**Product**
A flying-wing survey drone with its own catapult, for land surveyors who map from rough clearings without a runway. Specialist dealers sell it, train the crews and repair it.

**Use**
- Carries a 0.6 kg payload: a camera of 120 × 67 × 45 mm with a lens 62 mm across and 23 mm long, looking straight down.
- Flies for 2 hours at 16 m/s.
- Runs on 22.2 V packs, with 900 W peak for climbing.
- Withstands 4 g in gusts.
- Works in full sun at 40 °C.

**Launch and landing**
- Leaves the catapult at least 10% above stalling speed, with no more than 16 g on the camera.
- Two people set it up. No hand force exceeds 150 N, and firing takes two separate actions.
- Lands in a 60 m clearing ringed by 15 m trees, in 5 m/s of wind, on grass, and is fit to fly again.
- A fault in the motor or its circuit must not prevent a safe landing.

**Size and mass**
- Span under 2.6 m.
- Aircraft under 6 kg, whole set under 20 kg.
- No packed piece longer than 1.5 m.

**Business**
- 100 sets a year.
- Cost to build: €7,000 a set. Tooling: €20,000 in all.
- Dealers change a wing, motor or servo with hand tools.

**Maker**
A small aircraft and field-equipment firm with machining, welding, woodworking and assembly. Its regular suppliers cover castings, composites, mouldings, printed parts, formed sheet, springs, extrusions, coatings, rubber, textiles and electronics.

---

## What the clearing and the camera demand

I estimate 5.3 kg for the aircraft, or 52 N. With 0.66 m² of wing and a lift coefficient of 0.87, it stalls at √(2 × 52 / (1.225 × 0.66 × 0.87)) = 12.2 m/s. The catapult must therefore give at least 13.4 m/s.

The load cases are:

- **Launch:** at most 16 g along the body.
- **Flight:** 4 g upward, and elevons at 25 m/s.
- **Landing:** a vertical blow on grass.

## Getting out, getting down, and the skin

| Choice | Option | Result |
|---|---|---|
| Launch | Thrown by hand | 5.3 kg at 13.4 m/s is 476 J: too much for an arm |
| | One-piece rail | With 240 mm of winch behind it, 1.26 m fits the packing limit. Only 0.69 m of run is left, and even at 16 g elastics short enough for it give about 12 m/s: below the 13.4 m/s needed |
| | **Folding rail, 2.05 m** | 1.48 m of run |
| Landing | On the belly | Over 15 m trees at a glide of 12:1 it needs 180 m |
| | **Parachute, 3 m²** | Falls at about 6 m/s; from 40 m it drifts 33 m |
| Skins | Carbon laminate | About 0.5 kg lighter, but seven skins at some 3 hours each |
| | **Formed ASA sheet** | Cheap tools, minutes per skin; chosen for the cost target |

A pusher propeller leaves the front free for the pitot tube and camera. Its axis stands 91 mm over the rail and its radius is 168 mm, so the blades stay folded and the motor starts only after take-off.

## 1.48 metres of run

Three strands of latex tube a side pull the trolley with 900 N and, at 2.1 times their free length, store about 840 J. Cocked, they are about 3 m long, so the run of 1.48 m lets out nearly all of their stretch; 20 J go into the 12° climb. Trolley and aircraft weigh 6.5 kg. Allowing for the rubber's own mass, they leave at about 15 m/s. The start is the worst moment: 900 / 6.5 = 138 m/s², or 14 g.

- **Eye bolts.** Each takes 450 N along its shank, against a rating of 1,373 N. Its angle bracket sees 450 × 16.6 mm / 98 mm³ + 4 = 80 MPa.
- **Pusher.** Two fins push on pads at the tail, so the seat only carries weight.
- **Release.** The claw is undercut by 2°, so the load draws it shut. Opening takes 900 × sin 2° × 46 mm = 1.4 N m plus friction, at an 80 mm lever. I allow 50 N on the lanyard. A safety pin blocks the hook.
- **Brake.** Two ropes stop the 1.2 kg trolley in about 100 mm. Rubber buffers stand 70 mm beyond. Should both ropes part, the nose cap would take the whole blow, so a second pair with its own anchors comes taut 30 mm later. It is longer and stretches by about 110 mm, which stops the trolley 170 − 30 − 110 = 30 mm short of the buffers.
- **Anchors.** Recoil is 900 × cos 12° = 880 N. Two stakes go through the rear foot and one through each leg.

The rail hinges below its underside. A tapered register lines up its V lips, and a flat hook locks the top.

## A soft skin over a stiff frame

ASA is too flexible to carry bending. Each wing has a plywood spar with 3 × 1 mm carbon caps. At 4 g the root moment is 68 N × 0.358 m = 24 N m. That puts at most 24,300 / 40.5 / 3 / cos 28.7° = 228 MPa in the swept caps and 24,300 / 166 = 146 MPa in the 16 × 14 mm carbon joiner.

Camera and battery stand on a 6 mm plywood floor between two walls. Foam skids lie under those walls and keep the camera's window off the ground.

| Pieces | Material | Process and what it asks |
|---|---|---|
| Body and wing skins, hatch, seat | ASA | Formed over tools, routed; open shapes |
| Fairings, winglets, rear hatch, parachute bay, saddles | PA12 | Powder printing; no tooling, but hollows need powder exits |
| Ribs, walls, main frame, main spars | Plywood | Laser cut; flat, with slots that locate them |
| Elevons, rear spars | Cedar | Sawn strips; constant section |
| Rail halves | 6063-T6 | Extruded box, sawn and machined |
| Yoke, hinge leaves, leg head | 6061-T6 | Milled |
| Trolley plate, firewall | 6061-T6 | Laser cut, drilled |
| Pusher, rail rest | 5052-H32 | Laser cut, bent |
| Release hook | 420 stainless | Laser cut, claw hardened |
| Pulleys, fairlead | Acetal | Turned |

At 100 sets, printing avoids a mould for each small sculpted piece.

## What each axis needs

| Axis | Needed | Available |
|---|---|---|
| Propeller, 8,000 rpm, in the climb | About 560 W, 0.67 N m | 0.9 N m peak; 0.6 steady, so for short climbs only |
| Elevon at 25 m/s | 383 Pa × 0.025 m² × 0.0205 m = 0.20 N m | 0.4 N m, through equal 16 mm arms |
| Parachute latch | 15 N × 0.3 × 10 mm = 0.05 N m | 0.4 N m |
| Winch crank | 900 × 20.5 / 3 / 150 = 41 N; 60 N with friction | One person |

The motor has its own ball bearings. The catapult's pulleys and wheels also run on ball bearings, and the trolley's latch point is a needle roller.

## Power that outlives the motor

The pack holds 22.2 V × 12.6 Ah = 280 Wh. Only the motor's branch passes through two 25 A fuses and, behind them, the arming plug. Its loop runs out to the leading edge and back; unfused, a short there would pull down the pack, and servos and latch with it. The avionics and each servo branch off ahead of these, each with its own fuse and converter.

Battery leads cross the main frame on the right, camera and sensor lines on the left. Wing leads plug together at the root.

Motor, controller, servos, winch, camera, battery, parachute, bearings and carbon tubes are bought.

## Building and repairing it

1. Bond frame, tail and parachute bay into the lower shell, then add the upper shell.
2. Screw the motor to its firewall on the bench, and fix both in the pod from outside.
3. Fit the boards through the rear hatch, camera and battery through the front one.
4. Close the wings over their spars. Servos stay reachable under covers.
5. Join the rail halves, run on the trolley and close the rail with its nose cap.
6. In the field: stakes, wings, elastics, winch; the arming plug last.

One screw frees a wing. Two pins and a pair of magnets hold each winglet.

## Check against the brief

- **Payload and camera:** the size is met, with room for a body of 120 × 67 × 45 mm and a lens 62 mm across and 23 mm long; the rubber mounts' hold on 0.6 kg at launch is to be tested.
- **2 hours at 16 m/s:** to be tested. With 85% of the pack used, it needs a glide ratio of about 12, and nearer 13 with the 0.3 kg that a motor fault calls for.
- **22.2 V, 900 W:** to be tested. The motor's peak torque takes about 38 A; the full 900 W would draw 40.5 A, or about 45 A from a nearly empty pack at 20 V: within the controller's 60 A, but close to the 50 A of the two fuses, which must share it evenly.
- **4 g:** to be tested. The 4 mm plywood root rib must carry the spar's root force to the joiner, about 112 mm behind it.
- **Sun at 40 °C:** to be tested. The white ASA should stay well below softening; the dark seat gets hotter when no aircraft shades it.
- **Exit speed:** about 15 m/s, 1.23 times stall; to be tested. With that 0.3 kg it is 15 × √(6.5 / 6.8) = 14.7 m/s, and in air at 40 °C the stall rises to √(2 × 55 / (1.127 × 0.66 × 0.87)) = 13.0 m/s: only 1.13 times.
- **Launch acceleration:** 14 g at the airframe; to be tested on the camera, since its rubber mounts can add to the jolt.
- **Hand force:** to be tested; I estimate 100 N each to stretch an elastic, and 60 N at the crank.
- **Two actions to fire:** met; pin, then lanyard.
- **Landing area:** to be tested; 33 m of drift from 40 m.
- **Fit to fly again:** missed on dry ground, and the weakest point. At 6 m/s, 20 mm of foam alone means 92 g. The battery floor is meant for 50 g, so the turf must yield about 17 mm. Dry ground may not, and at 5.6 kg in air at 40 °C the aircraft falls at 6 × √(5.6 / 5.3 × 1.225 / 1.127) = 6.4 m/s. Before release the skids must be made to crush by 6.4² / (2 × 50 × 9.81) = 0.042 m themselves. The foam gives two thirds of its height, so they would stand 63 mm tall. If the grass then drags at half of each skid's 1,370 N as the aircraft drifts, the glue face of 165 × 20 mm sees 685 × 63 / 11,000 = 3.9 MPa, more than such foam bears. Wider skids add drag that the 2 hours can hardly spare. Their width, foam and shape have to be worked out and drop-tested, with the aircraft set higher on its trolley to keep them clear of the elastics.
- **Motor fault:** missed in part. A short behind the fuses, in the arming loop too, leaves the parachute working, but a dead controller can't brake the propeller before the canopy opens. The latch also depends on the autopilot and the single pack; I accepted that to save mass, but the aircraft could then fall on someone. Before release, the propeller needs a brake that works without the controller, and brake and latch need a supply and a trigger of their own. What brakes it in time, and what trips brake and latch, has to be worked out; all this may weigh 0.3 kg, or the launch gets too slow.
- **Span:** met, 2.30 m against a limit of 2.6 m.
- **Aircraft mass:** 5.3 kg on estimate, 5.6 kg with the parts still to be added; to be weighed.
- **Set mass:** budget 14.7 kg. I now estimate 16.7 kg, or 17.0 kg with those parts, still under 20; to be weighed.
- **Packed length:** met, under 1.5 m; 1.27 m for the folded catapult, about 1.3 m for a wing from its joiner's end to the winglet's tip.
- **Dealer repairs:** met; screws, plugs and pins.
- **100 a year, €7,000, €20,000 tooling:** not costed, so not shown. Formed skins, printed fittings and laser-cut frames are chosen for it; parts, working hours and tools have to be priced before release.

One more hazard is still open: if both pairs of braking ropes part, the trolley's blow on the nose cap can tear open the rail's middle lock. Its 2 mm hook and M5 screws must be made strong enough for that blow. The second pair takes some load at each launch, so it wears with the first. Drawn taut, it also rubs on the first pair's bobbins, 103 mm ahead of its own; it must be led clear of them or sleeved there. All four ropes need checking before each day's work, the second pair above all where it rubs; whether the room left is enough has still to be tested. The changes still called for before release aren't in the model: it has the low skids and the aircraft's low position on the trolley, and it lacks the stronger middle lock, the second pair's new run or sleeves, the independent propeller brake and the separate supply and trigger for brake and latch.

design.py (build123d, millimetres) builds the pieces and their assembly, and ends with product, the parts list, where each made piece names the folder of its shop programs. Its other words: bodies: what moves as one, the first standing still; joins: how the copies of a body hold; joints: a tree, each at 0 in the pose drawn; stops: copies that meet at the end of a range; loops: pins that close a linkage; couples: gears, screws, belts and cables; springs: their two ends; cables: drawn only; order: each copy with the way it comes from, and how far; show: about six seconds of the product at work; beside: lies by the product; yearly: how many are made in a year; spec: the ratings, loads, sizes and flows of such a product; drives: what moves each axis; tools: tool points with their payload; balances: it walks, flies, swims or balances; unit: two parts of one bought reducer or screw. Part 1 of 5:

FILE: design.py
"""Flying-wing survey aircraft, seated on its folding elastic catapult.

The catapult and the aircraft each have a frame of their own: x to the right, y forward along the rail, z up from it.
"""
import functools
import math

from build123d import *


# ---- Stance
PITCH = 12  # the rail rises toward the front
RAIL_START = (0, 135, 353)  # middle of the rail's top face, at its rear end
CRAFT_HEIGHT = 64  # the aircraft's chord plane over the rail
SIDES = (1, -1)  # right, left

BACK_SKIN, BELLY_SKIN, WING_SKIN = 0.72, 0.77, 0.77  # walls as they come off the tools
BOND, SEAM = 0.08, 0.09  # glue lines: between a skin and what lies in it, and on each side of the chord plane
NOSE_LEAN = 0.02  # draft at the leading edge
WING_STRIP, BODY_STRIP, NOSE_GAP = (8, 1.2, BOND), (13, 2.6, 0.25), 0.3  # depth, wall and glue line of the strips inside the leading edge: both skins lap on to them
# Inside of the skins: station x, leading edge y, trailing edge y, height above and depth below the chord plane
BODY_ROWS = [(0, 670, 10, 75, 41), (25, 659, 10, 72, 40), (50, 633, 11, 63, 37), (75, 602, 13, 53, 34), (100, 568, 17, 46, 30), (150, 510, 28, 35, 24), (200, 469, 36, 28, 21), (225, 454, 38, 26, 20), (250, 440, 39, 24, 19)]
WING_ROWS = [(0, 454, 38, 26, 20), (285, 289, 21, 15, 10), (868, -47, -183, 8.5, 6)]
ROOT_X, KINK_X, WING_SPAN = 225, WING_ROWS[1][0], WING_ROWS[2][0]
DIHEDRAL, ROOT_GAP = 1, 0.6
TAIL_EDGE = 5  # the skins close this far behind their inside's trailing edge
SPINE_HALF = 29  # the spine that runs into the motor pod
NOTCH_HALF, NOTCH_Y = 115, 76  # the trailing edge is cut back on each side of the pod, for the catapult's pushers
TRIM_R = 3.5  # inside corners that the router leaves
HATCH_Y, HATCH_HALF, HATCH_R, HATCH_GAP = (314, 548), (56, 45), (10, 26), 0.4  # rear, front
HATCH_SCREWS, HATCH_HOLE = [(48, 322), (-48, 322), (0, 540)], 3.8
LEDGE, FLANGE, FRAME_T, HATCH_FRAME_T = 3, 7, 1.6, (4, 2.6)  # rims under the openings
REAR_HATCH_Y, REAR_HATCH_HALF, REAR_HATCH_T, REAR_SCREWS = (108, 298), 61, 1.1, [(48, 289), (-48, 289), (0, 115)]  # over the boards, the fuses and the motor's plugs
SKIRT, FLOOR_RIB = (2, 12), (2.5, 7)  # width and depth: of the rear rim's skirt, and of the ribs under the board floor
BAY_X, BAY_Y, BAY_R = (-162, -73), (100, 255), 7  # parachute bay
ANTENNA_Y, ANTENNA_D, ANTENNA_Z, ANTENNA_H, ANTENNA_HOLES = 234, 58, 42, 17, 36
WINDOW_Y, WINDOW_D, GLASS_D, GLASS_T, GLASS_Z = 482, 40, 46, 2, -38.5  # camera window in the belly
WINDOW_HOLE = 44  # in the skin; it takes the window ring's spigot
SKID_Y, SKID_W, SKID_H, SKID_LEAN = (395, 560), 20, 30, 9  # a foam pad under each wall takes the landing
ARMING_AT, ARMING_WALL, ARMING_FLANGE, ARMING_LOOP = (100, 420, -16), 2, 6, (8, 2)  # the motor's arming plug, under the right leading edge
INLET_Y, INLET, OUTLET_AT, OUTLET = 592, (36, 9), (39, 4), (18, 9)  # cooling air comes in under the nose, and leaves through the motor and beside its pod
PITOT_X, PITOT_Z, PITOT_D, PITOT_HOLE, PITOT_Y, FAIRING_D, FAIRING_Y = -165, 9.5, 8, 8.5, (448, 568), 18, (474, 548)
PROBE_D, NIPPLE, NIPPLE_X, PITOT_SCREW_Y, PITOT_ACCESS = 5, (1.8, 6), 1.9, 462, 6  # the tube and its hoses draw out forward once a set screw is slackened

# ---- Winglet: it bends up, then runs straight to its tip
WINGLET_STUB, WINGLET_R, WINGLET_CANT, WINGLET_WALL = 8, 20, 78, 1.1
WINGLET_ROWS = [(0, -46, -188, 9.3, 6.8), (18, -56, -195, 9, 6.6), (36, -70, -205, 8.4, 6.4), (100, -145, -255, 6.2, 5.2), (168, -229, -309, 4.2, 3.8), (179, -254, -318, 2.6, 2.4)]  # by the length along it
TIP_PIN_Y, TIP_PIN_D, TIP_MAGNET_Y, TIP_DRAIN_Y, TIP_Z = (-68, -128), 4, -110, -94, 1
TIP_HOLES = [*((y, TIP_PIN_D + 0.1) for y in TIP_PIN_Y), (TIP_MAGNET_Y, 8.1)]

PLY, ROOT_PLY, TIP_PLY, SLOT_PLAY = 3, 4, 9, 0.2
SPAR_Y, SPAR_SWEEP, STRIP_T = 385, 28.7, 1  # a carbon strip caps each edge of the spar
TENON_H, TENON_Z = 20, 3  # the spar's root goes through the root rib
JOINER_Y, JOINER_Z, JOINER_D, JOINER_X, SLEEVE_D = 272, 3, 16, (5, 391), 18
DOWEL_Y, DOWEL_Z, DOWEL_D, DOWEL_X = 120, 2, 6, (205, 395)
LOCK_Y, LOCK_Z, LOCK_PITCH, LOCK_BLOCK, LOCK_LEAF, TAB = 293, 16.5, 30, 22, 3, (48, 14, 4)
LOCK_HOLES, LOCK_HOLE = [(side * (ROOT_X - LOCK_PITCH / 2), LOCK_Y) for side in SIDES], 9
PLUG_Y, PLUG_Z, PLUG = 200, 3, (12, 16, 8)  # six-pole wing plug
# Ribs: station, the lead's hole, lightening slots (middle, length, height)
RIBS = {"joiner": (160, 172, [(220, 56, 14), (330, 26, 12)]), "kink": (288.5, 140, [(185, 54, 11), (100, 40, 6)]), "inner servo": (366, 114, [(150, 36, 10)]),
        "outer servo": (454, None, [(85, 64, 8)]), "middle": (590, None, [(15, 56, 7)]), "outer": (725, None, [(-48, 42, 6)])}
LEAD_HOLE = 7

# ---- Elevons and their linkage, measured along and square to the hinge line
ELEVON_Y, ELEVON_Z, ELEVON_X, ELEVON_THROW = 60, 0.85, (291.5, 866), 22
ELEVON_SWEEP = math.degrees(math.atan2(WING_ROWS[1][2] - WING_ROWS[2][2], WING_SPAN - KINK_X))
ELEVON_SECTION = [(-0.5, 0.6), (-2.7, 5), (-41.5, 0.6)]  # nose, shoulder, trailing edge: place and half thickness
HINGE_GAP, REAR_SPAR = 0.6, (8, 4.1, 4.8)  # rear spar: width, half height behind and in front
HINGE_AT, HINGE_D, HINGE_LONG, HINGE_HOLE = (45, 310, 575), 3, 13, 3.1
SERVO_AT, SERVO_CASE, SERVO_AXIS, SERVO_LUG, SPLINE_D, SPLINE_H = (118, 72), (10, 30, 35), 7, 5, 5, 4.5  # under the wing
LUG_T, ARM_R, ARM_Z, EYE_W, EYE_PLAY, INSERT_D = 1.5, 16, (3, 5.5), 4, 0.1, 3
HORN_T, HORN_PEG = 5, -15
TRAY_Y, COVER_X, COVER_Y, COVER_POSTS = (46, 114), (72, 135), (53, 107), [(77.5, 88), (129, 97)]
SERVO_PLUG, SERVO_PLUG_AT = (8, 9, 4.5), (77, 72)  # each servo unplugs under its cover

# ---- Inside of the centre body
WALL_X, WALL_Y, WALL_LEAD_Y, FRAME_Y, LAP_Z = 64, (80, 596), 89, 308, 10
BATTERY_FLOOR_Y, BATTERY_FLOOR_Z, BATTERY_FLOOR_T, BATTERY_TABS = (311, 523), -24, 6, (355, 405, 470)
BOARD_FLOOR_Y, BOARD_FLOOR_Z, BOARD_FLOOR_T, BOARD_TABS, TAB_LONG = (114, 261), -7, 2, (165, 225), 20
BATTERY, PAD_T, STRAP_Y, STRAP_W, STRAP_T = (81, 112, 76), 5, 372, 20, 1
BATTERY_STOP, STOP_GAP, PLUG_PAD = (72, 9), 2.5, (24, 44)
MAINS_X, MAINS_Z, MAINS_HOLE, SOCKET, POLE = 53, 14, 14, (16, 16, 8), 3.6  # the battery leads' way through the main frame; XT60
CAMERA, CAMERA_Z, LENS, LENS_OFFSET, CRADLE_T, TRIPOD_Z = (67, 120, 45), -10, (62, 23), 14, 4, 20
DAMPER_AT, DAMPER = (48, 24), (10, 10)
BOARD_T, BOSS_D, BOSS_H = 1.6, 7.5, 4
POWER_AT, POWER_BOARD, POWER_HOLES = (30, 221), (54, 78), (46, 70)
POWER_PLUGS = {"battery": (-9, 32), "arming": (9, 32), "controller": (0, -31), "autopilot": (-22.5, -2)}
PILOT_AT, PILOT_BOARD, PILOT_HOLES = (-28, 153), (58, 62), (50, 54)
PILOT_PLUGS = {"power": (24.5, 8.5), "receiver": (-8, 26.5), "radio": (8, 26.5), "pitot": (-22, 11), "camera": (-24.5, -8),
               "left servo": (-15.8, -26), "latch": (-3.5, -26), "right servo": (8.8, -26), "controller": (17.9, -26)}
RECEIVER_AT, RECEIVER, RECEIVER_HOLES = (-32, 221), (48, 70), (40, 62)
CONTROLLER_AT, CONTROLLER, CONTROLLER_STRAP_Y = (22, 147), (30, 58, 12), 158
RADIO_AT, RADIO, RADIO_STRAP_Y, AERIAL_AT, AERIAL, SMA = (50, 151), (12, 57, 28), 140, (165, 12), (8, 86), (6.35, 6, 0.71)
BRIDLE_Y, BRIDLE_Z, BRIDLE_W, BRIDLE_T = 259, 50, 18, 2  # an eye on each wall, in line with the centre of mass

# ---- Parachute lid and latch
LID_T, LID_GAP, LID_HINGE_Y, LID_KNUCKLE, LID_PIN_D, LID_OPEN, BAY_WALL = 1.25, 0.4, 104, (5.2, 11), 2, 110, 1.2
LID_RIB, LID_RIB_PITCH, LID_HEEL = (1.6, 8), 26, (8, 7.5)  # ribs under the lid; two heels land on the skin and hold it open, clear of the propeller
LATCH_X, LATCH_Z, LATCH_STUD_R, LATCH_STUD_D, LATCH_T, LATCH_FINGER, LATCH_TURN = -116, 19, 8, 3.5, 3, 2.6, 70
BAY_OUT, CARRIER_T, CARRIER_SCREW_Z = 3.5, 2.5, 6.5  # the bay's flange, from its opening; the latch comes out through the bay on its carrier
WELL_LEDGE, WELL_Y, BAY_RIM = 1.5, (108, 241), 3  # the pack's well has upright walls and no lip
EJECTOR_AT, EJECTOR_PLAY, EJECTOR_STROKE = (sum(BAY_X) / 2, 180, -13), 0.5, 62  # the spring's seat
EJECTOR_SPRING = {"wire": 1.8, "outer": 42, "active_coils": 3, "fitted_length": 17, "free_length": 17 + EJECTOR_STROKE, "ends": "closed"}

# ---- Motor and propeller
MOTOR_Z, POD_D, POD_BORE, TAIL_WALL, PAD, PAD_Z = 27, 50, 45, 4, (22, 2, 22), 3
MOTOR_Y, MOTOR_D, MOTOR_H, MOTOR_PCD, FIREWALL_T, SHAFT_D, SHAFT_FLAT = 24, 42, 42, 25, 6, 6, 2.5  # motor face: four M3 on a 25 circle
FIREWALL_D, POD_SCREW_R, POD_THREAD, WALL_GROOVE = POD_BORE - 0.2, POD_D / 2 - 0.2, 6.5, (2, 3)  # the motor comes out rearward on its firewall; width and depth of the ribs that locate the walls
LEAD_R, GROMMET = 14, (9, 7, 10.5)  # the phase leads' holes in the firewall; outside, bore and flange of their grommets
YOKE, YOKE_WEB, YOKE_BORE, BLADE_PIN_X, BLADE_PIN_Y, BLADE_PIN_HOLE, BLADE_ROOT = (60, 15, 14), 4.4, 6.02, 23, 9, 3.2, (9, 8)
SPINNER, SPINNER_THREAD, TOMMY = (16, 22), 10, (2.5, 17)
BLADE_ROWS = [(16, 10, 7, 52), (30, 19, 4.2, 42), (50, 26, 3.2, 32), (75, 27, 2.6, 24), (100, 23, 2.1, 19), (122, 16, 1.6, 16), (137, 9, 1.2, 14), (145, 3, 0.8, 14)]  # length, chord, thickness, pitch angle

# ---- Rail: an extruded box with a V lip along each top edge
RAIL_HALF, RAIL_W, RAIL_H, RAIL_SIDE, RAIL_TOP = 1025, 40, 80, 2, 4
LIP_X, LIP_H, LIP_LAND = 26, 6, 0.8
HOLE_D, HOLE_Z, HOLE_FIRST, HOLE_PITCH, HOLE_COUNT = 45, -42, 80, 103, 8  # from the middle joint
SLOT_W, SLOT_R, SLOT_LONG, SLOT_PITCH, SLOT_COUNT, REAR_SLOT_Y, FRONT_SLOT_Y, SHORT_SLOT = 22, 6, 184, 212, 4, 241, 271, (105, 92)
FOLD_Z, FOLD_R, FOLD_BORE, LEAF, LEAF_T, FINGER_W, LEAF_HOLES = -96, 10, 8.05, (14.5, 62), 8, 9.8, [(x, y) for x in (-10, 10) for y in (35, 53)]
FOLD_SHOULDER, NUT_PLATE_T, NUT_PLATE_RIM = (8, RAIL_W, 6, 11), 5, 6  # the hinge's pin; tapped plates lie inside the rail
CATCH_Y, CATCH_T, CATCH_R, WAVE_GAP = 30, 2, 11, 0.7  # middle lock: its pivot and its stud stand this far from the joint
RAIL_BORE = RAIL_W - 2 * RAIL_SIDE
REGISTER, REGISTER_Y, REGISTER_LEAD, REGISTER_DROP, REGISTER_SCREWS = (RAIL_BORE - 0.1, 8), (-23, 12), (1.5, 7), 1.2, [(-10, -13), (10, -13)]  # lines up the halves at the joint
REST_Y, REST_W, REST_T, REST_Z, REST_BOLTS, REST_BOLT_Z, REST_EAR = 775, 44, 2, -129, (-11, 11), -71, 8
PULLEY_Y, PULLEY_Z, PULLEY_X, PULLEY_LONG, PULLEY_D, PULLEY_RIM, PULLEY_BORE, AXLE_D, AXLE_THREAD, PULLEY_BEARING = 1950, -60, 27, 58, 40, (50, 3), 18, 12, 18, (12, 21, 5)
BRAKE_Y, BRAKE_Z, BOBBIN, BOBBIN_GROOVE = (790.5, 687.5), -45, (20, 6.2, 10), (13, 6)  # the anchors of the first and the second pair of braking ropes: outside, bore, length; root and width of the groove
CAP_W, CAP_T, CAP_TOP, CAP_SPIGOT, CAP_LIP, CAP_BOLTS = RAIL_BORE - 0.1, 16, 17, (48, -30), 4, [(-38, -20), (-16, -20)]  # the nose cap's spigot (length, lower face) is bolted across the rail
BUFFER_X, BUFFER_Z, BUFFER, BUFFER_STUD = 8, 9.5, (15, 15), 10

# ---- Front legs
LEG_Y, LEG_PIVOT, LEG_SPLAY, LEG_D, LEG_WALL = 2018, (52, -103), 30, 25, 2
HEAD_Y, HEAD_H, HEAD_WEB, HEAD_ARCH, HEAD_SCREW_Y, HEAD_LEDGE = (-30, 32), 64, 12, (19, 42), (-14, 18), 10
LEG_SHOULDER, LEG_LUG_FLAT, LEG_LUG_LONG, SPIGOT_LONG, FOOT_H = (10, 16, 8, 13), 53, 79, 40, 10
LEG_WAVE_GAP = 0.9  # a DIN 137 A10 spring washer is 0.8 thick when flat
LEG_LUG_T, LEG_BORE, SPIGOT_D = LEG_SHOULDER[1] - LEG_WAVE_GAP, LEG_SHOULDER[0] + 0.05, LEG_D - 2 * LEG_WALL - 0.1
LEG_LOCK_Z, LEG_LOCK_D, LEG_LOCK_LONG, LEG_LOCK_PLAY = -135, 12, 176, 0.2  # drawn out as far as its ball, its tip still stands behind the left leg
LEG_STAKE_Z = 30  # a stake goes slantwise through each leg

# ---- Rear leg, foot and winch
POST_LEAN, POST, POST_WALL, POST_TOP, POST_BOLTS = 20, (40, 30), 2, 326, (266, 312)
FOOT, FOOT_WALL, FOOT_PLATE, FOOT_PLATE_Z, FOOT_PLATE_T, FOOT_HINGE_X = (124, 40), 3, (124, 40), (24, 126), 5, 33
STAKE, STAKE_HEAD, STAKE_POINT, STAKE_HOLE, FOOT_STAKE_X = (12, 250), (20, 6), 24, 12.5, 45  # two go through the foot and one through each leg
STAKES_AT, STAKE_PITCH = (-440, 1130), 24
FOOT_CAP = (3, 10)  # head and shank of the plugs in the foot's ends
BUTT, BUTT_T, BUTT_KNUCKLE, BUTT_HOLES, BUTT_PROUD = 40, 1.3, 4.6, (11.3, 12), 0.6
CHEEK_T, CHEEK_R, CHEEK_BOLTS, CRUSH_LONG = 4, 14, [(18, -29), (70, -62)], RAIL_BORE - 0.1
WINCH_Z, WINCH_BASE, WINCH_HOLES, WINCH_T, WINCH_PLATE_T, WINCH_RATIO = 190, (122, 88), (102, 56), 3, 5, 3
DRUM_Z, DRUM_CORE, DRUM_FLANGE, DRUM_WIDE, CRANK_AT, CRANK_R, CRANK_POSE = 51, 36, 86, 80, (35, 93), 150, 68
FAIRLEAD_Z, FAIRLEAD_D, FAIRLEAD_BORE = 170, 18, 9  # so low that rope and shackle run under the fold
FAIRLEAD_CLIP, WHEEL_CLIP, CLIP_PLAY = (17, 1.2, 2.4, 3.9, 3.6), (20, 1, 2.2, 4.1, 5), 0.1  # DIN 471 and DIN 472: groove, thickness, width, lug, gap

# ---- Trolley and release
TROLLEY_Z, TROLLEY_T, TROLLEY_Y, TROLLEY_HALF, TONGUE_HALF = 7, 6, (44, 385), 52, 24
WHEEL_Y, WHEEL_D, WHEEL_ROOT, WHEEL_W, WHEEL_PLAY, WHEEL_BEARING = (146, 355), 31, 24, 12, 0.05, (6, 19, 6)
WHEEL_SET, WASHER_T = 0.8, 1.6  # the left wheels are set to the rail in slots, so far each way
EYE_AT, EYE_DROP = (70, 178), 19  # DIN 580 eye bolts, their shanks in line with the pull: the collar's seat, and the axis under the plate
BRACKET, BRACKET_T, BRACKET_W, BRACKET_SCREW_Y = (50.8, 31.75), 4.76, 26, (26, 42)  # each sits in a length of stock angle 2 x 1 1/4 x 3/16 inch: legs, wall, width; its screws, behind the collar's seat
BRACKET_PIN_AT, BRACKET_PIN_D, BRACKET_PIN_GRIP = (8, 34), 3, 0.02  # two pins, pressed into the plate, set each bracket square to the rail
EYE_BOLT_D = 8  # thread, major diameter
EYE_BOLT_PITCH = 1.25  # thread pitch
EYE_BOLT_L = 13  # thread length below the collar
EYE_BOLT_COLLAR = 20  # collar diameter
EYE_BOLT_E = 6  # collar height
EYE_BOLT_OUTER = 36  # ring, outer diameter
EYE_BOLT_INNER = 20  # ring, inner diameter
EYE_BOLT_H = 36  # from the seat to the ring's top
ROPE_AT, ROPE_STEP, ROPE_HOLE = (50, 63), 14, (6.5, 10)  # a braking rope is knotted over each of these countersunk holes; the second pair's lie a step further out
PUSHER_X, PUSHER_T, PUSHER_Y, PUSHER_HOLES = 65.5, 4, (74, 124), [(x, y) for x in (-46, 46) for y in (83, 115)]
FIN, FIN_R = [(124, 34), (74, 48), (74, 82), (66, 84), (24, 64), (24, 54), (74, 27)], 3
SEAT_HALF, SEAT_Y, SEAT_T, SEAT_R = 112, (25, 385), 1.83, 14
CHANNEL_HALF, CHANNEL_Y = 30, 180  # a hanging blade passes through this slot in the seat
SEAT_HOLES, SEAT_HOLE = [(-7, 378), (7, 378)], 4  # it is screwed down through them to be trimmed
SADDLE_Y, SADDLE_LONG, SADDLE_HALF, SADDLE_SCREW_X = (195, 305), 18, (46, 84), 32
RELEASE_BLOCK, RELEASE_PIVOT_Y, RELEASE_PIN_Y, RELEASE_STOP_R, RELEASE_TURN = (46, 44, 17.5), 12, 58, 24, 22
RELEASE_T, RELEASE_LEVER, RELEASE_SCREWS, SAFETY_X, SAFETY_D, SAFETY_LONG, STUD = 5, 80, (12.5, 35), 34, 5, 30, (8, 10, 6, 9)
STUD_SEAT, SAFETY_HOLE, RELEASE_STOP_D, RELEASE_GRIP, RELEASE_SINK, CLAW_PLAY = 8.05, 5.2, 5, 0.02, 11.2, 0.4
ROLLER, ROLLER_PLATE, RELEASE_PLAY = (6, 19, 12), (14, 0.5), 0.2  # NATR6: bore, outside, width; diameter and stand-off of its side plates
CLAW_TIP, CLAW_BACK, CLAW_DEEP, CLAW_RAMP, UNDERCUT = 7, 23, 6, 17, 2  # the claw reaches past the roller's middle; its face leans by the undercut, in degrees
RETURN_EYE, RETURN_POST, RETURN_HOLE, SPRING_THREAD = (-17, 22), (-48, 22), 5, (3, 10)  # the return spring's ends, from the hook's pivot
RETURN_SPRING = {"wire": 0.7, "outer": 6, "active_coils": 22, "free_length": 25, "ends": "hooks"}
ELASTIC_D, SHACKLE_AT = 15, (125, 430)  # the shackle joins the elastics to the winch rope

# ---- Standard parts
STANDARD = {
    "Lock screw": "ISO4762 M4x8", "Servo screw": "ISO7045 M2x4", "Cover screw": "ISO7045 M2x6", "Servo insert": "INSERT M2x3", "Arm screw": "ISO7045 M2x4", "Latch screw": "ISO7045 M2x8",
    "Hook screw": "ISO7045 M2x6", "Carrier screw": "ISO10642 M3x6", "Carrier insert": "INSERT M3x4",
    "Link screw": "ISO4762 M2x12", "Link nut": "ISO10511 M2", "Hatch screw": "ISO7380 M3x6", "Hatch insert": "INSERT M3x4", "Motor screw": "ISO4762 M3x10", "Pod screw": "ISO10642 M3x8", "Blade screw": "ISO4762 M3x20",
    "Blade nut": "ISO10511 M3", "Yoke screw": "ISO4026 M3x4", "Board screw": "ISO7045 M3x6", "Board insert": "INSERT M3x4", "Damper screw": "ISO7045 M3x10", "Cradle screw": "ISO10642 M3x8",
    "Antenna screw": "ISO7380 M3x8", "Pitot insert": "INSERT M3x4", "Pitot screw": "ISO4026 M3x8", "Winglet pin": "ISO2338 4x20", "Magnet": "MAGNET 8x3",
    "Leaf screw": "ISO4762 M5x20", "Fold nut": "ISO10511 M6", "Register screw": "ISO10642 M4x12", "Catch screw": "ISO7380 M5x12",
    "Catch nut": "ISO4035 M5", "Catch washer": "DIN137 M5", "Rest bolt": "ISO7380 M5x55", "Rest nut": "ISO10511 M5", "Pulley screw": "ISO7380 M8x16",
    "Head screw": "ISO4762 M6x25", "Cap screw": "ISO4762 M6x50", "Cap nut": "ISO10511 M6", "Leg washer": "DIN137 M10",
    "Cheek bolt": "ISO4762 M6x60", "Cheek nut": "ISO10511 M6", "Winch bolt": "ISO4762 M8x20", "Winch nut": "ISO10511 M8", "Foot hinge screw": "ISO10642 M3x6",
    "Wheel screw": "ISO4762 M6x30", "Wheel washer": "ISO7089 M6", "Wheel nut": "ISO10511 M6", "Eye nut": "ISO4032 M8", "Pusher screw": "ISO7380 M5x10", "Saddle screw": "ISO7380 M4x12", "Saddle insert": "INSERT M4x6",
    "Block screw": "ISO10642 M5x30", "Roller screw": "ISO4762 M6x18", "Release stop": "ISO2338 5x20", "Brake bolt": "ISO4762 M6x70", "Brake nut": "ISO10511 M6",
    "Bracket screw": "ISO4762 M5x20", "Bracket nut": "ISO10511 M5", "Bracket pin": "ISO2338 3x10",
}
HEADS = {"ISO4762": {2: (3.8, 2), 3: (5.5, 3), 4: (7, 4), 5: (8.5, 5), 6: (10, 6), 8: (13, 8)}, "ISO7380": {3: (5.7, 1.65), 4: (7.6, 2.2), 5: (9.5, 2.75), 8: (14, 4.4)},
         "ISO7045": {2: (4, 1.6), 3: (5.6, 2.4)}}
NUTS = {2: (4, 1.6, 2.2), 3: (5.5, 2.4, 4), 4: (7, 3.2, 5), 5: (8, 4.7, 6.2), 6: (10, 5.2, 7), 8: (13, 6.8, 9.2)}  # across flats, hexagon's height, whole height
CLEAR = {2: 2.4, 3: 3.4, 4: 4.5, 5: 5.5, 6: 6.6, 8: 9}
CORE = {2: 1.6, 3: 2.5, 4: 3.3, 5: 4.2, 6: 5, 8: 6.8}
X, Y, Z = Vector(1, 0, 0), Vector(0, 1, 0), Vector(0, 0, 1)
LOW = (Align.CENTER, Align.CENTER, Align.MIN)
CUT, KEEP = Mode.SUBTRACT, Mode.INTERSECT


def sin(angle):
    return math.sin(math.radians(angle))


def cos(angle):
    return math.cos(math.radians(angle))


def tan(angle):
    return math.tan(math.radians(angle))


# ---- Frames and places
def facing(origin, out, across=None):
    """A place whose z axis points out."""
    return Plane(origin, x_dir=across, z_dir=out).location


def sided(place, side):
    """The place as it is on the right, or its image on the left."""
    plane, image = Plane(place), lambda v: Vector(-v.X, v.Y, v.Z)
    return place if side > 0 else facing(image(plane.origin), image(plane.z_dir), -image(plane.x_dir))


def spot(frame, *point):
    return (frame * Pos(*point)).position


def way(frame, direction):
    return spot(frame, *direction) - frame.position


def grid(size, centre=(0, 0)):
    return [(centre[0] + i * size[0] / 2, centre[1] + k * size[1] / 2) for i in SIDES for k in SIDES]


FLIP = Rot(180, 0, 0)
FLAT = Rot(0, 90, 0)  # lays down a piece whose thickness runs along its own x
RAIL = Pos(RAIL_START) * Rot(PITCH, 0, 0)
CRAFT = RAIL * Pos(0, 0, CRAFT_HEIGHT)
WING = Pos(ROOT_X + ROOT_GAP, 0, 0) * Rot(0, -DIHEDRAL, 0)  # in the aircraft
HINGE = Pos(KINK_X, ELEVON_Y, ELEVON_Z) * Rot(0, 0, -ELEVON_SWEEP)  # in the wing
SERVO = HINGE * Pos(*SERVO_AT, 0) * FLAT
SERVO_LUGS = [(y, -SERVO_CASE[2] / 2) for y in (-SERVO_AXIS - SERVO_LUG, SERVO_CASE[1] - SERVO_AXIS + SERVO_LUG)]
TRAY_HOLES = [*((SERVO_AT[1] + y, SERVO_AT[0] + z) for y, z in SERVO_LUGS), *(post[::-1] for post in COVER_POSTS)]
LINK_X = SERVO_AT[0] + ARM_Z[1]  # the pushrod lies against this plane
MOTOR = facing((0, MOTOR_Y, MOTOR_Z), -Y, X)
MOTOR_HOLES = grid([MOTOR_PCD * sin(45)] * 2)
POD_SCREWS = [MOTOR * Rot(0, 0, 45 + 90 * k) * facing((POD_SCREW_R, 0, -FIREWALL_T / 2), X) for k in range(4)]
PHASES = [(-LEAD_R, 0), (0, -LEAD_R), (LEAD_R, 0)]
PROPELLER = Pos(0, MOTOR_Y - MOTOR_H, MOTOR_Z)
BLADES = [PROPELLER * Rot(0, turn, 0) * Pos(BLADE_PIN_X, -BLADE_PIN_Y, 0) for turn in (0, 180)]
LATCH_FACE, BAY_FRONT = BAY_Y[1] + 1, BAY_Y[1] + BAY_OUT - BAY_WALL
LATCH = facing((LATCH_X, LATCH_FACE, LATCH_Z), -Y, -Z)
LATCH_Y = (LATCH_FACE - ARM_Z[1] - LATCH_T, LATCH_FACE - ARM_Z[1])
LATCH_LUGS = [spot(LATCH, LUG_T / 2, y, z) for y, z in SERVO_LUGS]
CARRIER_X = [lug.X for lug in LATCH_LUGS]
CARRIER_SEATS = [facing((x, BAY_FRONT, CARRIER_SCREW_Z), -Y) for x in CARRIER_X]
EJECTOR = Pos(EJECTOR_AT)
ARMING = facing(ARMING_AT, X, Y) * Rot(0, 0, 180)  # its socket opens downward
PITOT_SCREW = facing((PITOT_X, PITOT_SCREW_Y, PITOT_Z - PITOT_D / 2 - 8), -Z)
BRIDLE_X = WALL_X + PLY + BRIDLE_T / 2
BOARD_Z = BOARD_FLOOR_Z + BOSS_H
BOARD_HOLES = [*grid(POWER_HOLES, POWER_AT), *grid(PILOT_HOLES, PILOT_AT), *grid(RECEIVER_HOLES, RECEIVER_AT)]
DAMPERS = grid([2 * v for v in DAMPER_AT], (0, WINDOW_Y))
BATTERY_Y = FRAME_Y + PLY + PAD_T
FOLD = Pos(0, RAIL_HALF, FOLD_Z)
LEG = Pos(LEG_PIVOT[0], LEG_Y, LEG_PIVOT[1]) * Rot(0, -LEG_SPLAY, 0)  # on the rail; the leg runs down its z axis
LEG_LONG = round((spot(RAIL * LEG, 0, 0, 0).Z - LEG_D / 2) / way(RAIL * LEG, Z).Z, 1)  # to the middle of the foot's round end
POST_FRAME = Pos(0, 0, FOOT[1] / 2 * (cos(POST_LEAN) + sin(POST_LEAN))) * Rot(-POST_LEAN, 0, 0)
WINCH = POST_FRAME * facing((0, -POST[1] / 2 - WINCH_PLATE_T, WINCH_Z), -Y, -Z)
CRANK = WINCH * Pos(CRANK_AT[0], 0, CRANK_AT[1]) * Rot(0, CRANK_POSE, 0)
FOOT_HINGE_Z = (FOOT[1] / 2 + FOOT_PLATE_Z[0]) / 2
FOOT_HINGES = [POST_FRAME * facing((side * FOOT_HINGE_X, -FOOT[1] / 2, FOOT_HINGE_Z), -Y, Z) for side in SIDES]
CHEEK_HOLES = [*CHEEK_BOLTS, *(tuple(round(v, 1) for v in spot(RAIL.inverse() * POST_FRAME, 0, 0, z))[1:] for z in POST_BOLTS)]
WHEELS = [(side * (LIP_X + WHEEL_ROOT / 2 + WHEEL_PLAY), y) for y in WHEEL_Y for side in SIDES]
TROLLEY_TOP = TROLLEY_Z + TROLLEY_T
BRACKET_AT = Pos(*EYE_AT, TROLLEY_Z) * FLIP  # on the rail
BRACKET_HOLES = [(side * EYE_AT[0], EYE_AT[1] - y) for side in SIDES for y in BRACKET_SCREW_Y]
BRACKET_PINS = [(side * EYE_AT[0] + k * BRACKET_PIN_AT[0], EYE_AT[1] - BRACKET_PIN_AT[1]) for side in SIDES for k in SIDES]
STROKE = 2 * RAIL_HALF - BUFFER[1] - TROLLEY_Y[1]
RELEASE = Pos(0, RELEASE_PIVOT_Y, RELEASE_BLOCK[2])
STUD_SINK, RELEASE_BORE = STUD[1] - RELEASE_T - RELEASE_PLAY, STUD[0] + 0.1
RELEASE_REACH = RELEASE_PIN_Y - RELEASE_PIVOT_Y
RETURN_LONG = math.dist(RETURN_EYE, RETURN_POST)


# ---- Features that many pieces have
def rod(d, start, end, mode=Mode.ADD):
    """A round pin, or with CUT a hole, from one point to another."""
    run = Vector(end) - Vector(start)
    with Locations(facing(start, run)):
        Cylinder(d / 2, run.length, align=LOW, mode=mode)


def slab(xs, ys, zs, mode=Mode.ADD):
    """A square block between these limits."""
    with Locations((sum(xs) / 2, sum(ys) / 2, sum(zs) / 2)):
        Box(*(abs(b - a) for a, b in (xs, ys, zs)), mode=mode)


def tapped(d, start, inward, depth):
    """A blind thread, drilled three pitches deeper."""
    start = Vector(start)
    rod(d, start, start + inward * depth, CUT)
    rod(CORE[d], start, start + inward * (depth + 3 * (d - CORE[d])), CUT)


def rounded(corners):
    """A flat outline through corners (x, y) or (x, y, radius)."""
    with BuildSketch() as outline:
        Polygon(*[c[:2] for c in corners], align=None)
        for x, y, *radius in corners:
            if radius:
                fillet(outline.vertices().sort_by_distance((x, y, 0))[0], radius[0])
    face = outline.sketch.face()
    return face if face.normal_at().Z > 0 else -face


def oblong(xs, ys, radius):
    return rounded([(xs[0], ys[0], radius), (xs[1], ys[0], radius), (xs[1], ys[1], radius), (xs[0], ys[1], radius)])


def grown(limits, by):
    return limits[0] - by, limits[1] + by


def plate(outline, thickness):
    """A flat piece in the YZ plane, half of its thickness to each side."""
    with BuildPart() as part:
        with BuildSketch(Plane.YZ):
            add(outline)
        extrude(amount=thickness / 2, both=True)
    return part.part


def turned(profile):
    """A round piece about z, from its (radius, z) corners."""
    with BuildPart() as part:
        with BuildSketch(Plane.XZ):
            add(rounded(profile))
        revolve(axis=Axis.Z)
    return part.part


def ring(outside, bore, length):
    with BuildPart() as part:
        Cylinder(outside / 2, length, align=LOW)
        Hole(bore / 2)
    return part.part


def circlip(side, groove, thick, wide, lug, gap):
    """On a shaft (1) or in a bore (-1), as it lies in its groove."""
    r, across = groove / 2, (gap + lug) / 2
    with BuildPart() as clip:
        with BuildSketch():
            Circle(r + lug)
            with Locations((0, side * 0.2 * wide)):
                Circle(r + side * 0.8 * wide, mode=KEEP if side > 0 else CUT)
            with Locations(*[(end * across, -math.sqrt((r + side * lug / 2) ** 2 - across**2)) for end in SIDES]):
                Circle(lug / 2 + 0.2)
                Circle(1, mode=CUT)
            Circle(r, mode=CUT if side > 0 else KEEP)
            Rectangle(gap, 2 * groove, align=(Align.CENTER, Align.MAX), mode=CUT)
        extrude(amount=thick)
    return clip.part


def mirrored(piece):
    with BuildPart() as part:
        add(piece)
        mirror(about=Plane.YZ, mode=Mode.REPLACE)
    return part.part


# ---- The aircraft's surface
def blend(rows, x):
    """The row at station x, on curves that pass through the rows and never overshoot them."""
    rates = [[(v - u) / (b[0] - a[0]) for u, v in zip(a, b)] for a, b in zip(rows, rows[1:])]
    slopes = [rates[0], *([2 * p * q / (p + q) if p * q > 0 else 0 for p, q in zip(a, b)] for a, b in zip(rates, rates[1:])), rates[-1]]
    k = min(max(sum(row[0] <= x for row in rows), 1), len(rows) - 1) - 1
    h = rows[k + 1][0] - rows[k][0]
    t = (x - rows[k][0]) / h
    return [(1 + 2 * t) * (1 - t) ** 2 * a + t * (1 - t) ** 2 * h * p + t * t * (3 - 2 * t) * b + t * t * (t - 1) * h * q for a, b, p, q in zip(rows[k], rows[k + 1], slopes[k], slopes[k + 1])][1:]


def foil(row, u, side):
    """A point (y, z) on the upper (1) or lower (-1) side of a four-digit wing section; u runs from 0 at the nose to 1 at the tail."""
    nose, tail, up, down = row
    fullness = 2.969 * u - 1.26 * u**2 - 3.516 * u**4 + 2.843 * u**6 - 1.036 * u**8
    return nose - (nose - tail) * (u * u + NOSE_LEAN * u) / (1 + NOSE_LEAN), (up if side > 0 else -down) * fullness


@functools.cache
def body_row(x):
    return blend([(-BODY_ROWS[1][0], *BODY_ROWS[1][1:]), *BODY_ROWS], abs(x))


def body_point(x, u, side):
    y, z = foil(body_row(x), u, side)
    if side > 0 and u > 0.5:  # the spine keeps the pod's height where the section falls away
        lack = MOTOR_Z + POD_D / 2 - foil(body_row(0), u, side)[1]
        z += 3 * math.log1p(math.exp(lack / 3)) * math.exp(-abs(x / SPINE_HALF) ** 3)
    return Vector(x, y, z)


def wing_point(x, u, side):
    a, b = WING_ROWS[:2] if x <= KINK_X else WING_ROWS[1:]
    return Vector(x, *foil([p + (q - p) * (x - a[0]) / (b[0] - a[0]) for p, q in zip(a[1:], b[1:])], u, side))


def normal(surface, x, u, side):
    along, across = surface(x, u + 0.001, side) - surface(x, u - 0.001, side), surface(x + 0.5, u, side) - surface(x - 0.5, u, side)
    return along.cross(across).normalized() * side


def share(surface, x, y):
    nose, tail = surface(x, 0, 1).Y, surface(x, 1, 1).Y
    return math.sqrt(NOSE_LEAN**2 / 4 + max(nose - y, 0) / (nose - tail) * (1 + NOSE_LEAN)) - NOSE_LEAN / 2


def height(surface, x, y, side, out=0):
    """The level of the skin's inside over (x, y), or of a face that lies further out."""
    u = share(surface, x, y)
    return surface(x, u, side).Z + out / normal(surface, x, u, side).Z


def skin_curve(surface, x, side, out):
    """The section at x; it runs on straight past both edges, beyond the chord plane."""
    points = []
    for k in range(21):
        n = normal(surface, x, k / 20, side)
        points.append(surface(x, k / 20, side) + Vector(0, n.Y, n.Z) * (out / (n.Y**2 + n.Z**2)))
    nose, tail = ((surface(x, u + step, side) - surface(x, u - step, side)) * 25 for u, step in ((0, -0.001), (1, 0.001)))
    return Edge.make_spline([*(points[0] + nose * k for k in (3, 2, 1)), *points, points[-1] + tail, points[-1] + tail * 2], parameters=list(range(26)))


def between(first, second):
    return Wire([first, Edge.make_line(first @ 1, second @ 1), second, Edge.make_line(second @ 0, first @ 0)])


STATIONS = {body_point: [*range(-240, -72, 12), *range(-72, 72, 6), *range(72, 241, 12)], wing_point: [-15, KINK_X, WING_SPAN + 15]}


@functools.cache
def skin(surface, side, wall):
    """An untrimmed skin."""
    return Solid.make_loft([between(skin_curve(surface, x, side, wall), skin_curve(surface, x, side, 0)) for x in STATIONS[surface]], ruled=surface is wing_point)


def layer(surface, side, xs, ys, out, other=None):
    """A patch that follows the skin: between two offsets from its inside, or all that lies inward of the one."""
    def line(x, offset):
        levels = [ys[0] + (ys[1] - ys[0]) * k / 10 for k in range(11)]
        return Edge.make_spline([(x, y, height(surface, x, y, side, offset)) for y in levels], parameters=list(range(11)))

    count = math.ceil((xs[1] - xs[0]) / (5 if side > 0 and xs[0] < 2 * SPINE_HALF and xs[1] > -2 * SPINE_HALF and ys[0] < FRAME_Y else 16))
    stations = [xs[0] + (xs[1] - xs[0]) * k / count for k in range(count + 1)]
    far = lambda x: Edge.make_line((x, ys[0], -100 * side), (x, ys[1], -100 * side))
    return Solid.make_loft([between(line(x, out), far(x) if other is None else line(x, other)) for x in stations])


def web(stations):
    """The outline of a rib or frame through (place, top, bottom)."""
    top, bottom = (Edge.make_spline([(s[0], s[k]) for s in stations]) for k in (1, 2))
    face = Face(between(top, bottom))
    return face if face.normal_at().Z > 0 else -face


def room(surface, points):
    """Top and bottom of what fits between the skins at all of these points."""
    return min(height(surface, x, y, 1, -BOND) for x, y in points), max(height(surface, x, y, -1, -BOND) for x, y in points)


def rib(surface, x, thickness, rear=None, front=None):
    faces = (x - thickness / 2, x + thickness / 2)
    nose = min(surface(f, 0, 1).Y for f in faces)
    front, rear = nose - 4 if front is None else front, surface(x, 0.965, 1).Y if rear is None else rear
    first, last = math.sqrt(nose - front), math.sqrt(nose - rear)
    return web([(y, *room(surface, [(f, y) for f in faces])) for y in (nose - (first + (last - first) * k / 18) ** 2 for k in range(19))])


def behind_strip(x):
    """The front of a wing rib, which leaves room for the nose strip."""
    return wing_point(x + PLY / 2, 0, 1).Y - WING_STRIP[0] - NOSE_GAP


def nose_strip(surface, xs, count, deep, wall, bond):
    """A channel that fills the leading edge between two stations; it lines the skins up, and is glued to both."""
    def section_at(x):
        def inward(u, side, by):
            n = normal(surface, x, u, side)
            return Vector(0, n.Y, n.Z * (u > 0)) * (-by / (n.Y**2 + n.Z**2))

        lap, halves = share(surface, x, surface(x, 0, 1).Y - deep + 0.5), []
        for side in SIDES:
            outer = [surface(x, lap * k / 5, side) + inward(lap * k / 5, side if k else 1, bond) for k in range(6)]
            inner = [p + inward(0, 1, wall) * (1 - k / 5) + inward(lap, side, wall) * (k / 5) for k, p in enumerate(outer)]
            halves += [*(Edge.make_spline(points, parameters=list(range(6))) for points in (outer, inner)), Edge.make_line(outer[-1], inner[-1])]
        return Wire(halves)

    with BuildPart() as channel:
        add(Solid.make_loft([section_at(xs[0] + (xs[1] - xs[0]) * k / count) for k in range(count + 1)]))
    return channel.part


def spar_y(x):
    return SPAR_Y - x * tan(SPAR_SWEEP)


def hinge_y(x, ahead):
    """Where a line that runs so far ahead of the elevon's hinge crosses station x."""
    return ELEVON_Y - (x - KINK_X) * tan(ELEVON_SWEEP) + ahead / cos(ELEVON_SWEEP)


def along_hinge(x, ahead=0):
    """How far along the hinge that line crosses station x."""
    return (x - KINK_X - ahead * sin(ELEVON_SWEEP)) / cos(ELEVON_SWEEP)


# ---- Centre body: shells and hatch
def hatch_outline(more=0):
    corners = [(side * (half + more), y + end * more, r + more) for end, y, half, r in zip((-1, 1), HATCH_Y, HATCH_HALF, HATCH_R) for side in (end, -end)]
    return rounded(corners)


def rear_hatch_outline(more=0):
    return oblong(grown((0, 0), REAR_HATCH_HALF + more), grown(REAR_HATCH_Y, more), HATCH_R[0] + more)


def bay_outline(more=0):
    return oblong(grown(BAY_X, more), grown(BAY_Y, more), BAY_R + more)


def tail_offcut():
    """What is trimmed from the trailing edge of both shells."""
    edge = [(x, body_row(x)[1] - TAIL_EDGE) for x in (NOTCH_HALF, (NOTCH_HALF + ROOT_X) / 2, ROOT_X + 10)]
    with BuildSketch() as offcut:
        with BuildLine():
            Polyline(edge[2], (edge[2][0], -150), (0, -150), (0, NOTCH_Y), (NOTCH_HALF, NOTCH_Y), edge[0])
            ThreePointArc(*edge)
        make_face()
        fillet(offcut.vertices().sort_by_distance((NOTCH_HALF, NOTCH_Y, 0))[0], TRIM_R)
        mirror(about=Plane.YZ)
    return offcut.sketch


def upper_shell_offcuts():
    """All but the rear hatch's opening."""
    with BuildSketch() as cuts:
        add([tail_offcut(), hatch_outline(), bay_outline()])
        with Locations(*LOCK_HOLES):
            Circle(LOCK_HOLE / 2)
        with Locations(*[(side * BRIDLE_X, BRIDLE_Y) for side in SIDES]):
            SlotCenterToCenter(BRIDLE_W, BRIDLE_T + 2.4, rotation=90)
    return cuts.sketch


def lower_shell_offcuts():
    with BuildSketch() as cuts:
        add(tail_offcut())
        with Locations((0, WINDOW_Y)):
            Circle(WINDOW_HOLE / 2)
        with Locations(ARMING_AT[:2]):
            RectangleRounded(SOCKET[2] + 3, SOCKET[0] + 3, 2)
        with Locations((PITOT_X, PITOT_SCREW_Y)):
            Circle(PITOT_ACCESS / 2)
        with Locations((0, INLET_Y)):
            SlotOverall(*INLET)
    return cuts.sketch


def trimmed(surface, side, wall, xs, offcuts):
    with BuildPart() as shell:
        with BuildSketch(Plane.XY.offset(SEAM * side)):
            with Locations((sum(xs) / 2, 250)):
                Rectangle(xs[1] - xs[0], 1000)
            add(offcuts, mode=CUT)
        extrude(amount=100, dir=Z * side)
        add(skin(surface, side, wall), mode=KEEP)
    return shell.part


def make_upper_shell():
    with BuildPart() as shell:
        add(trimmed(body_point, 1, BACK_SKIN, (-ROOT_X, ROOT_X), [upper_shell_offcuts(), rear_hatch_outline()]))
        rod(PITOT_HOLE, (PITOT_X, PITOT_Y[0], PITOT_Z), (PITOT_X, PITOT_Y[1], PITOT_Z), CUT)
    return shell.part


def make_lower_shell():
    return trimmed(body_point, -1, BELLY_SKIN, (-ROOT_X, ROOT_X), lower_shell_offcuts())


@functools.cache
def make_right_body_strip():
    return nose_strip(body_point, (NOSE_GAP / 2, ROOT_X - ROOT_PLY - NOSE_GAP), 72, *BODY_STRIP)


def make_left_body_strip():
    with BuildPart() as channel:
        add(mirrored(make_right_body_strip()))
        rod(PITOT_HOLE + 1.5, *((x, body_row(x)[0] - BODY_STRIP[0] * 2 / 3, 1) for x in grown((PITOT_X, PITOT_X), 20)))  # a bead bridges the pitot tube's notch
        with BuildSketch(Plane.XZ.offset(-PITOT_Y[0])):
            add(oblong(grown((PITOT_X, PITOT_X), PITOT_HOLE), (PITOT_Z - PITOT_HOLE / 2, 40), PITOT_HOLE - 1))
        extrude(amount=PITOT_Y[0] - PITOT_Y[1], mode=CUT)
    return channel.part


SKID = Pos(WALL_X + PLY / 2, 0, height(body_point, WALL_X + PLY / 2, WINDOW_Y, -1, BELLY_SKIN)) * Rot(0, -SKID_LEAN, 0)  # square to the belly


def make_skid():
    """Its sole lies 23 mm under the camera's window, and it crushes by 20 mm at the most."""
    (rear, front), x, level = SKID_Y, SKID.position.X, SKID.position.Z
    belly = [(y, (height(body_point, x, y, -1, BELLY_SKIN) - level) * cos(SKID_LEAN)) for y in (rear + (front - rear) * k / 6 for k in range(7))]
    with BuildSketch() as outline:
        with BuildLine():
            Spline(*belly)
            FilletPolyline(belly[-1], (front - SKID_H, -SKID_H), (rear + SKID_H / 2, -SKID_H), belly[0], radius=20)
        make_face()
    return plate(outline.sketch, SKID_W)


def hatch_screws(points):
    """Their places, square to the skin's inside."""
    return [facing(body_point(x, share(body_point, x, y), 1), normal(body_point, x, share(body_point, x, y), 1)) for x, y in points]


def hatch_blank():
    with BuildSketch() as blank:
        add(hatch_outline(-HATCH_GAP))
        with Locations(*HATCH_SCREWS):
            Circle(HATCH_HOLE / 2, mode=CUT)
    return blank.sketch


def make_hatch():
    with BuildPart() as hatch:
        extrude(hatch_blank(), 100, dir=Z)
        add(layer(body_point, 1, (-70, 70), grown(HATCH_Y, 14), BACK_SKIN, 0), mode=KEEP)
    return hatch.part


INSERT_SINK = 0.9  # the hatches' inserts lie so far under the skin's inside


def hatch_rim(outline, ys, screws, limits, thick, sunk=0):
    """Bonded under an opening, and cut to these limits; the hatch lies on its ledge."""
    span = (-70, 70), grown(ys, 14)
    with BuildPart() as rebate:
        extrude(outline(0.1), 100, dir=Z)
        add(layer(body_point, 1, *span, 2, -0.03 - sunk), mode=KEEP)
    with BuildPart() as frame:
        with BuildSketch():
            add(outline(FLANGE))
            add(outline(-LEDGE), mode=CUT)
            add(oblong(*limits, 1), mode=KEEP)
            with Locations(*screws):
                Circle(6.5)
        extrude(amount=100)
        add(layer(body_point, 1, *span, -0.03, -thick), mode=KEEP)
        if sunk:
            add(rebate.part, mode=CUT)
        for place in hatch_screws(screws):
            rod(9, spot(place, 0, 0, -INSERT_SINK), spot(place, 0, 0, -6))
            rod(4, spot(place, 0, 0, 1), spot(place, 0, 0, -7), CUT)
    return frame.part


def make_hatch_frame():
    return hatch_rim(hatch_outline, HATCH_Y, HATCH_SCREWS, ((-100, 100), (FRAME_Y + PLY + SLOT_PLAY, INLET_Y)), HATCH_FRAME_T[0])


def make_rear_hatch_frame():
    """A skirt stiffens it, and is bonded to both walls."""
    limits = grown((0, 0), WALL_X - BOND), grown(REAR_HATCH_Y, FLANGE - 0.5)
    with BuildPart() as frame:
        with BuildSketch():
            add(oblong(*limits, 14))
            add(oblong(*(grown(ends, -SKIRT[0]) for ends in limits), 14 - SKIRT[0]), mode=CUT)
        extrude(amount=100)
        add(layer(body_point, 1, (-70, 70), grown(REAR_HATCH_Y, 14), -1.5, -SKIRT[1]), mode=KEEP)
        rod(MOTOR_PCD + 7, (0, NOTCH_Y, MOTOR_Z), (0, REAR_HATCH_Y[0], MOTOR_Z), CUT)  # the way of the motor's leads
        add(hatch_rim(rear_hatch_outline, REAR_HATCH_Y, REAR_SCREWS, (limits[0], (NOTCH_Y, FRAME_Y)), HATCH_FRAME_T[1], REAR_HATCH_T - BACK_SKIN))
    return frame.part

def make_rear_hatch():
    """Lies flush in the skin, and carries the antenna in a cup."""
    span = (-70, 70), grown(REAR_HATCH_Y, 14)
    with BuildPart() as cup:
        rod(ANTENNA_D + 5, (0, ANTENNA_Y, ANTENNA_Z - 3), (0, ANTENNA_Y, 80))
        add(layer(body_point, 1, *span, 0.2), mode=KEEP)
    with BuildPart() as hatch:
        extrude(rear_hatch_outline(-HATCH_GAP), 100, dir=Z)
        add(layer(body_point, 1, *span, BACK_SKIN, BACK_SKIN - REAR_HATCH_T), mode=KEEP)
        add(cup.part)
        rod(ANTENNA_D + 1, (0, ANTENNA_Y, ANTENNA_Z), (0, ANTENNA_Y, 80), CUT)
        for x, d in ((0, 12), *((side * ANTENNA_HOLES / 2, CLEAR[3]) for side in SIDES)):
            rod(d, (x, ANTENNA_Y, ANTENNA_Z), (x, ANTENNA_Y, 0), CUT)
        for place in hatch_screws(REAR_SCREWS):
            rod(HATCH_HOLE, spot(place, 0, 0, 3), spot(place, 0, 0, -3), CUT)
    return hatch.part


# ---- Centre body: frames and floors
def root_outline(surface, x, fit, slots):
    """A root rib, with the ways for joiner, dowel, lock tab and plug."""
    with BuildSketch() as outline:
        add(rib(surface, x, ROOT_PLY + 1))
        with Locations((JOINER_Y, JOINER_Z)):
            Circle(fit / 2, mode=CUT)
        with Locations((DOWEL_Y, DOWEL_Z)):
            Circle((DOWEL_D + SLOT_PLAY) / 2, mode=CUT)
        with Locations((LOCK_Y, LOCK_Z - TAB[2] / 2)):
            Rectangle(TAB[1] + 0.4, TAB[2] + 0.4, mode=CUT)
        with Locations((PLUG_Y, PLUG_Z)):
            Rectangle(PLUG[1] + 0.1, PLUG[2] + 0.1, mode=CUT)
        for y, long, high in (*slots, (236, 36, 18), (158, 44, 11)):
            with Locations((y, 3)):
                SlotOverall(long, high, mode=CUT)
    return outline.sketch


def make_body_rib():
    return plate(root_outline(body_point, ROOT_X - ROOT_PLY / 2 - 0.5, SLEEVE_D + 0.1, [(348, 62, 22), (412, 36, 15)]), ROOT_PLY)


def make_wall():
    with BuildSketch() as outline:
        add(rib(body_point, WALL_X + PLY / 2, PLY, *WALL_Y))
        with Locations((JOINER_Y, JOINER_Z)):
            Circle((SLEEVE_D + 0.1) / 2, mode=CUT)
        with Locations((FRAME_Y + PLY / 2, LAP_Z + 50)):
            Rectangle(PLY + SLOT_PLAY, 100, mode=CUT)
        for tabs, top, thick, play in ((BATTERY_TABS, BATTERY_FLOOR_Z, BATTERY_FLOOR_T, SLOT_PLAY), (BOARD_TABS, BOARD_FLOOR_Z, BOARD_FLOOR_T, 2 * SLOT_PLAY)):
            with Locations(*[(y, top - thick / 2) for y in tabs]):
                Rectangle(TAB_LONG + play, thick + play, mode=CUT)
        for y, z, long, high in ((385, 13, 112, 52), (505, 11, 104, 50), (289, 27, 24, 16), (*AERIAL_AT, 30, 14)):
            with Locations((y, z)):
                SlotOverall(long, high, mode=CUT)
        with Locations((WALL_LEAD_Y, PLUG_Z)):
            Circle(LEAD_HOLE / 2, mode=CUT)
    return plate(outline.sketch, PLY)


def make_main_frame():
    half = ROOT_X - ROOT_PLY
    with BuildSketch() as outline:
        add(web([(x, *room(body_point, [(x, FRAME_Y), (x, FRAME_Y + PLY)])) for x in (half * k / 17 for k in range(-17, 18))]))
        for side in SIDES:
            with Locations((side * (WALL_X + PLY / 2), LAP_Z - 50)):
                Rectangle(PLY + SLOT_PLAY, 100, mode=CUT)
            with Locations((side * MAINS_X, MAINS_Z)):
                Circle(MAINS_HOLE / 2, mode=CUT)
            with Locations((side * 94, 8)):
                Circle(16, mode=CUT)
            with Locations((side * 160, 5)):
                SlotOverall(76, 24, mode=CUT)
            with Locations((side * MAINS_X, -7)):
                Circle(LEAD_HOLE / 2, mode=CUT)
        with Locations((0, 41)):
            SlotOverall(56, 16, mode=CUT)  # cooling air
    with BuildPart() as frame:
        with BuildSketch(Plane.XZ):
            add(outline.sketch)
        extrude(amount=-PLY)
    return frame.part


def floor_outline(ys, tabs):
    with BuildSketch() as outline:
        with Locations((0, sum(ys) / 2)):
            Rectangle(2 * WALL_X, ys[1] - ys[0])
        with Locations(*[(0, y) for y in tabs]):
            Rectangle(2 * (WALL_X + PLY), TAB_LONG)
    return outline.sketch


def make_battery_floor():
    """Bears the pack at 50 g, and leads its weight into the walls, over the skids."""
    with BuildPart() as floor:
        with BuildSketch():
            add(floor_outline(BATTERY_FLOOR_Y, BATTERY_TABS))
            with Locations((0, WINDOW_Y)):
                Circle(LENS[0] / 2 + 4, mode=CUT)
            with Locations(*DAMPERS):
                Circle(CLEAR[3] / 2, mode=CUT)
            with Locations(*[(side * (BATTERY[0] / 2 + 2), STRAP_Y) for side in SIDES]):
                RectangleRounded(4.4, STRAP_W + 2, 0.8, mode=CUT)
        extrude(amount=-BATTERY_FLOOR_T)
    return floor.part


def make_board_floor():
    """The boards are screwed from above to inserts in its bosses; ribs take the push on their plugs."""
    (wide, deep), rows = FLOOR_RIB, [PILOT_AT[1] - PILOT_HOLES[1] / 2, *(POWER_AT[1] + side * POWER_HOLES[1] / 2 for side in SIDES)]
    under = (-BOARD_FLOOR_T - deep, -BOARD_FLOOR_T)
    with BuildPart() as floor:
        with BuildSketch():
            add(floor_outline(BOARD_FLOOR_Y, BOARD_TABS))
            for x, unit, y in ((CONTROLLER_AT[0], CONTROLLER[0], CONTROLLER_STRAP_Y), (RADIO_AT[0], RADIO[0], RADIO_STRAP_Y)):
                with Locations(*[(x + side * (unit / 2 + 1), y) for side in SIDES]):
                    RectangleRounded(2.4, STRAP_W + 2, 0.8, mode=CUT)
            for at, holes in ((POWER_AT, POWER_HOLES), (PILOT_AT, PILOT_HOLES), (RECEIVER_AT, RECEIVER_HOLES)):
                with Locations(at):
                    RectangleRounded(*(v - BOSS_D for v in holes), 8, mode=CUT)
        extrude(amount=-BOARD_FLOOR_T)
        for y in rows:
            slab((-WALL_X, WALL_X), grown((y, y), wide / 2), under)
        for x in (wide / 2 - WALL_X, 0, WALL_X - wide / 2):
            slab(grown((x, x), wide / 2), (min(rows), max(rows)), under)
        add(Pos(0, 0, -BOARD_FLOOR_Z) * layer(body_point, -1, (-70, 70), grown(BOARD_FLOOR_Y, 4), -1), mode=KEEP)
        with Locations(*[(*at, BOSS_H) for at in BOARD_HOLES]):
            Cylinder(BOSS_D / 2, BOSS_H, align=(Align.CENTER, Align.CENTER, Align.MAX))
            Hole(2, BOSS_H + 1)
    return floor.part


def make_battery_stop():
    """Bonded to the floor; it takes the pack's push when the canopy opens."""
    with BuildPart() as cleat:
        with BuildSketch():
            RectangleRounded(*BATTERY_STOP, 2)
        extrude(amount=TIP_PLY)
    return cleat.part


def make_battery_pad():
    """Takes the pack's push at launch."""
    with BuildPart() as pad:
        with BuildSketch():
            RectangleRounded(BATTERY[0], 44, 4)
        extrude(amount=PAD_T)
    return pad.part


def make_plug_pad():
    """Stuck on the pack, it keeps the plug off the cells."""
    with BuildPart() as pad:
        with BuildSketch():
            RectangleRounded(*PLUG_PAD, 4)
        extrude(amount=PAD_T)
    return pad.part


def make_lock_block():
    """Bonded to a root rib; a screw from above holds the lock tab in its slot."""
    with BuildPart() as block:
        with BuildSketch(Plane.XY.offset(-TAB[2] - LOCK_LEAF)):
            Rectangle(LOCK_BLOCK, LOCK_BLOCK)
        extrude(amount=TAB[2] + 2 * LOCK_LEAF + 4)
        slab((-20, 20), grown((0, 0), TAB[1] / 2 + 0.3), (-TAB[2] - 0.5, 0), CUT)
        with Locations((0, 0, LOCK_LEAF + 4)):
            CounterBoreHole(CLEAR[4] / 2, 4, 4)
    return block.part


def make_lock_tab():
    with BuildPart() as tab:
        with BuildSketch():
            RectangleRounded(TAB[0], TAB[1], 4)
            with GridLocations(LOCK_PITCH, 0, 2, 1):
                Circle(2, mode=CUT)
        extrude(amount=-TAB[2])
    return tab.part


def make_bridle_lug():
    """Rings the sleeve and is bonded to a wall; one leg of the bridle is tied to its eye."""
    (rear, front), top, r = grown((BRIDLE_Y, BRIDLE_Y), BRIDLE_W / 2), BRIDLE_Z + BRIDLE_W / 2, SLEEVE_D / 2 + 5
    with BuildSketch() as outline:
        add(rounded([(rear - 9, JOINER_Z - r, 6), (JOINER_Y + r, JOINER_Z - r, 12), (JOINER_Y + r, 12, 8), (front, 30, 10), (front, top, 8), (rear, top, 8), (rear, 36, 6), (rear - 9, 26, 8)]))
        for at, d in (((JOINER_Y, JOINER_Z), SLEEVE_D + SLOT_PLAY), ((BRIDLE_Y, BRIDLE_Z), 7)):
            with Locations(at):
                Circle(d / 2, mode=CUT)
    return plate(outline.sketch, BRIDLE_T)
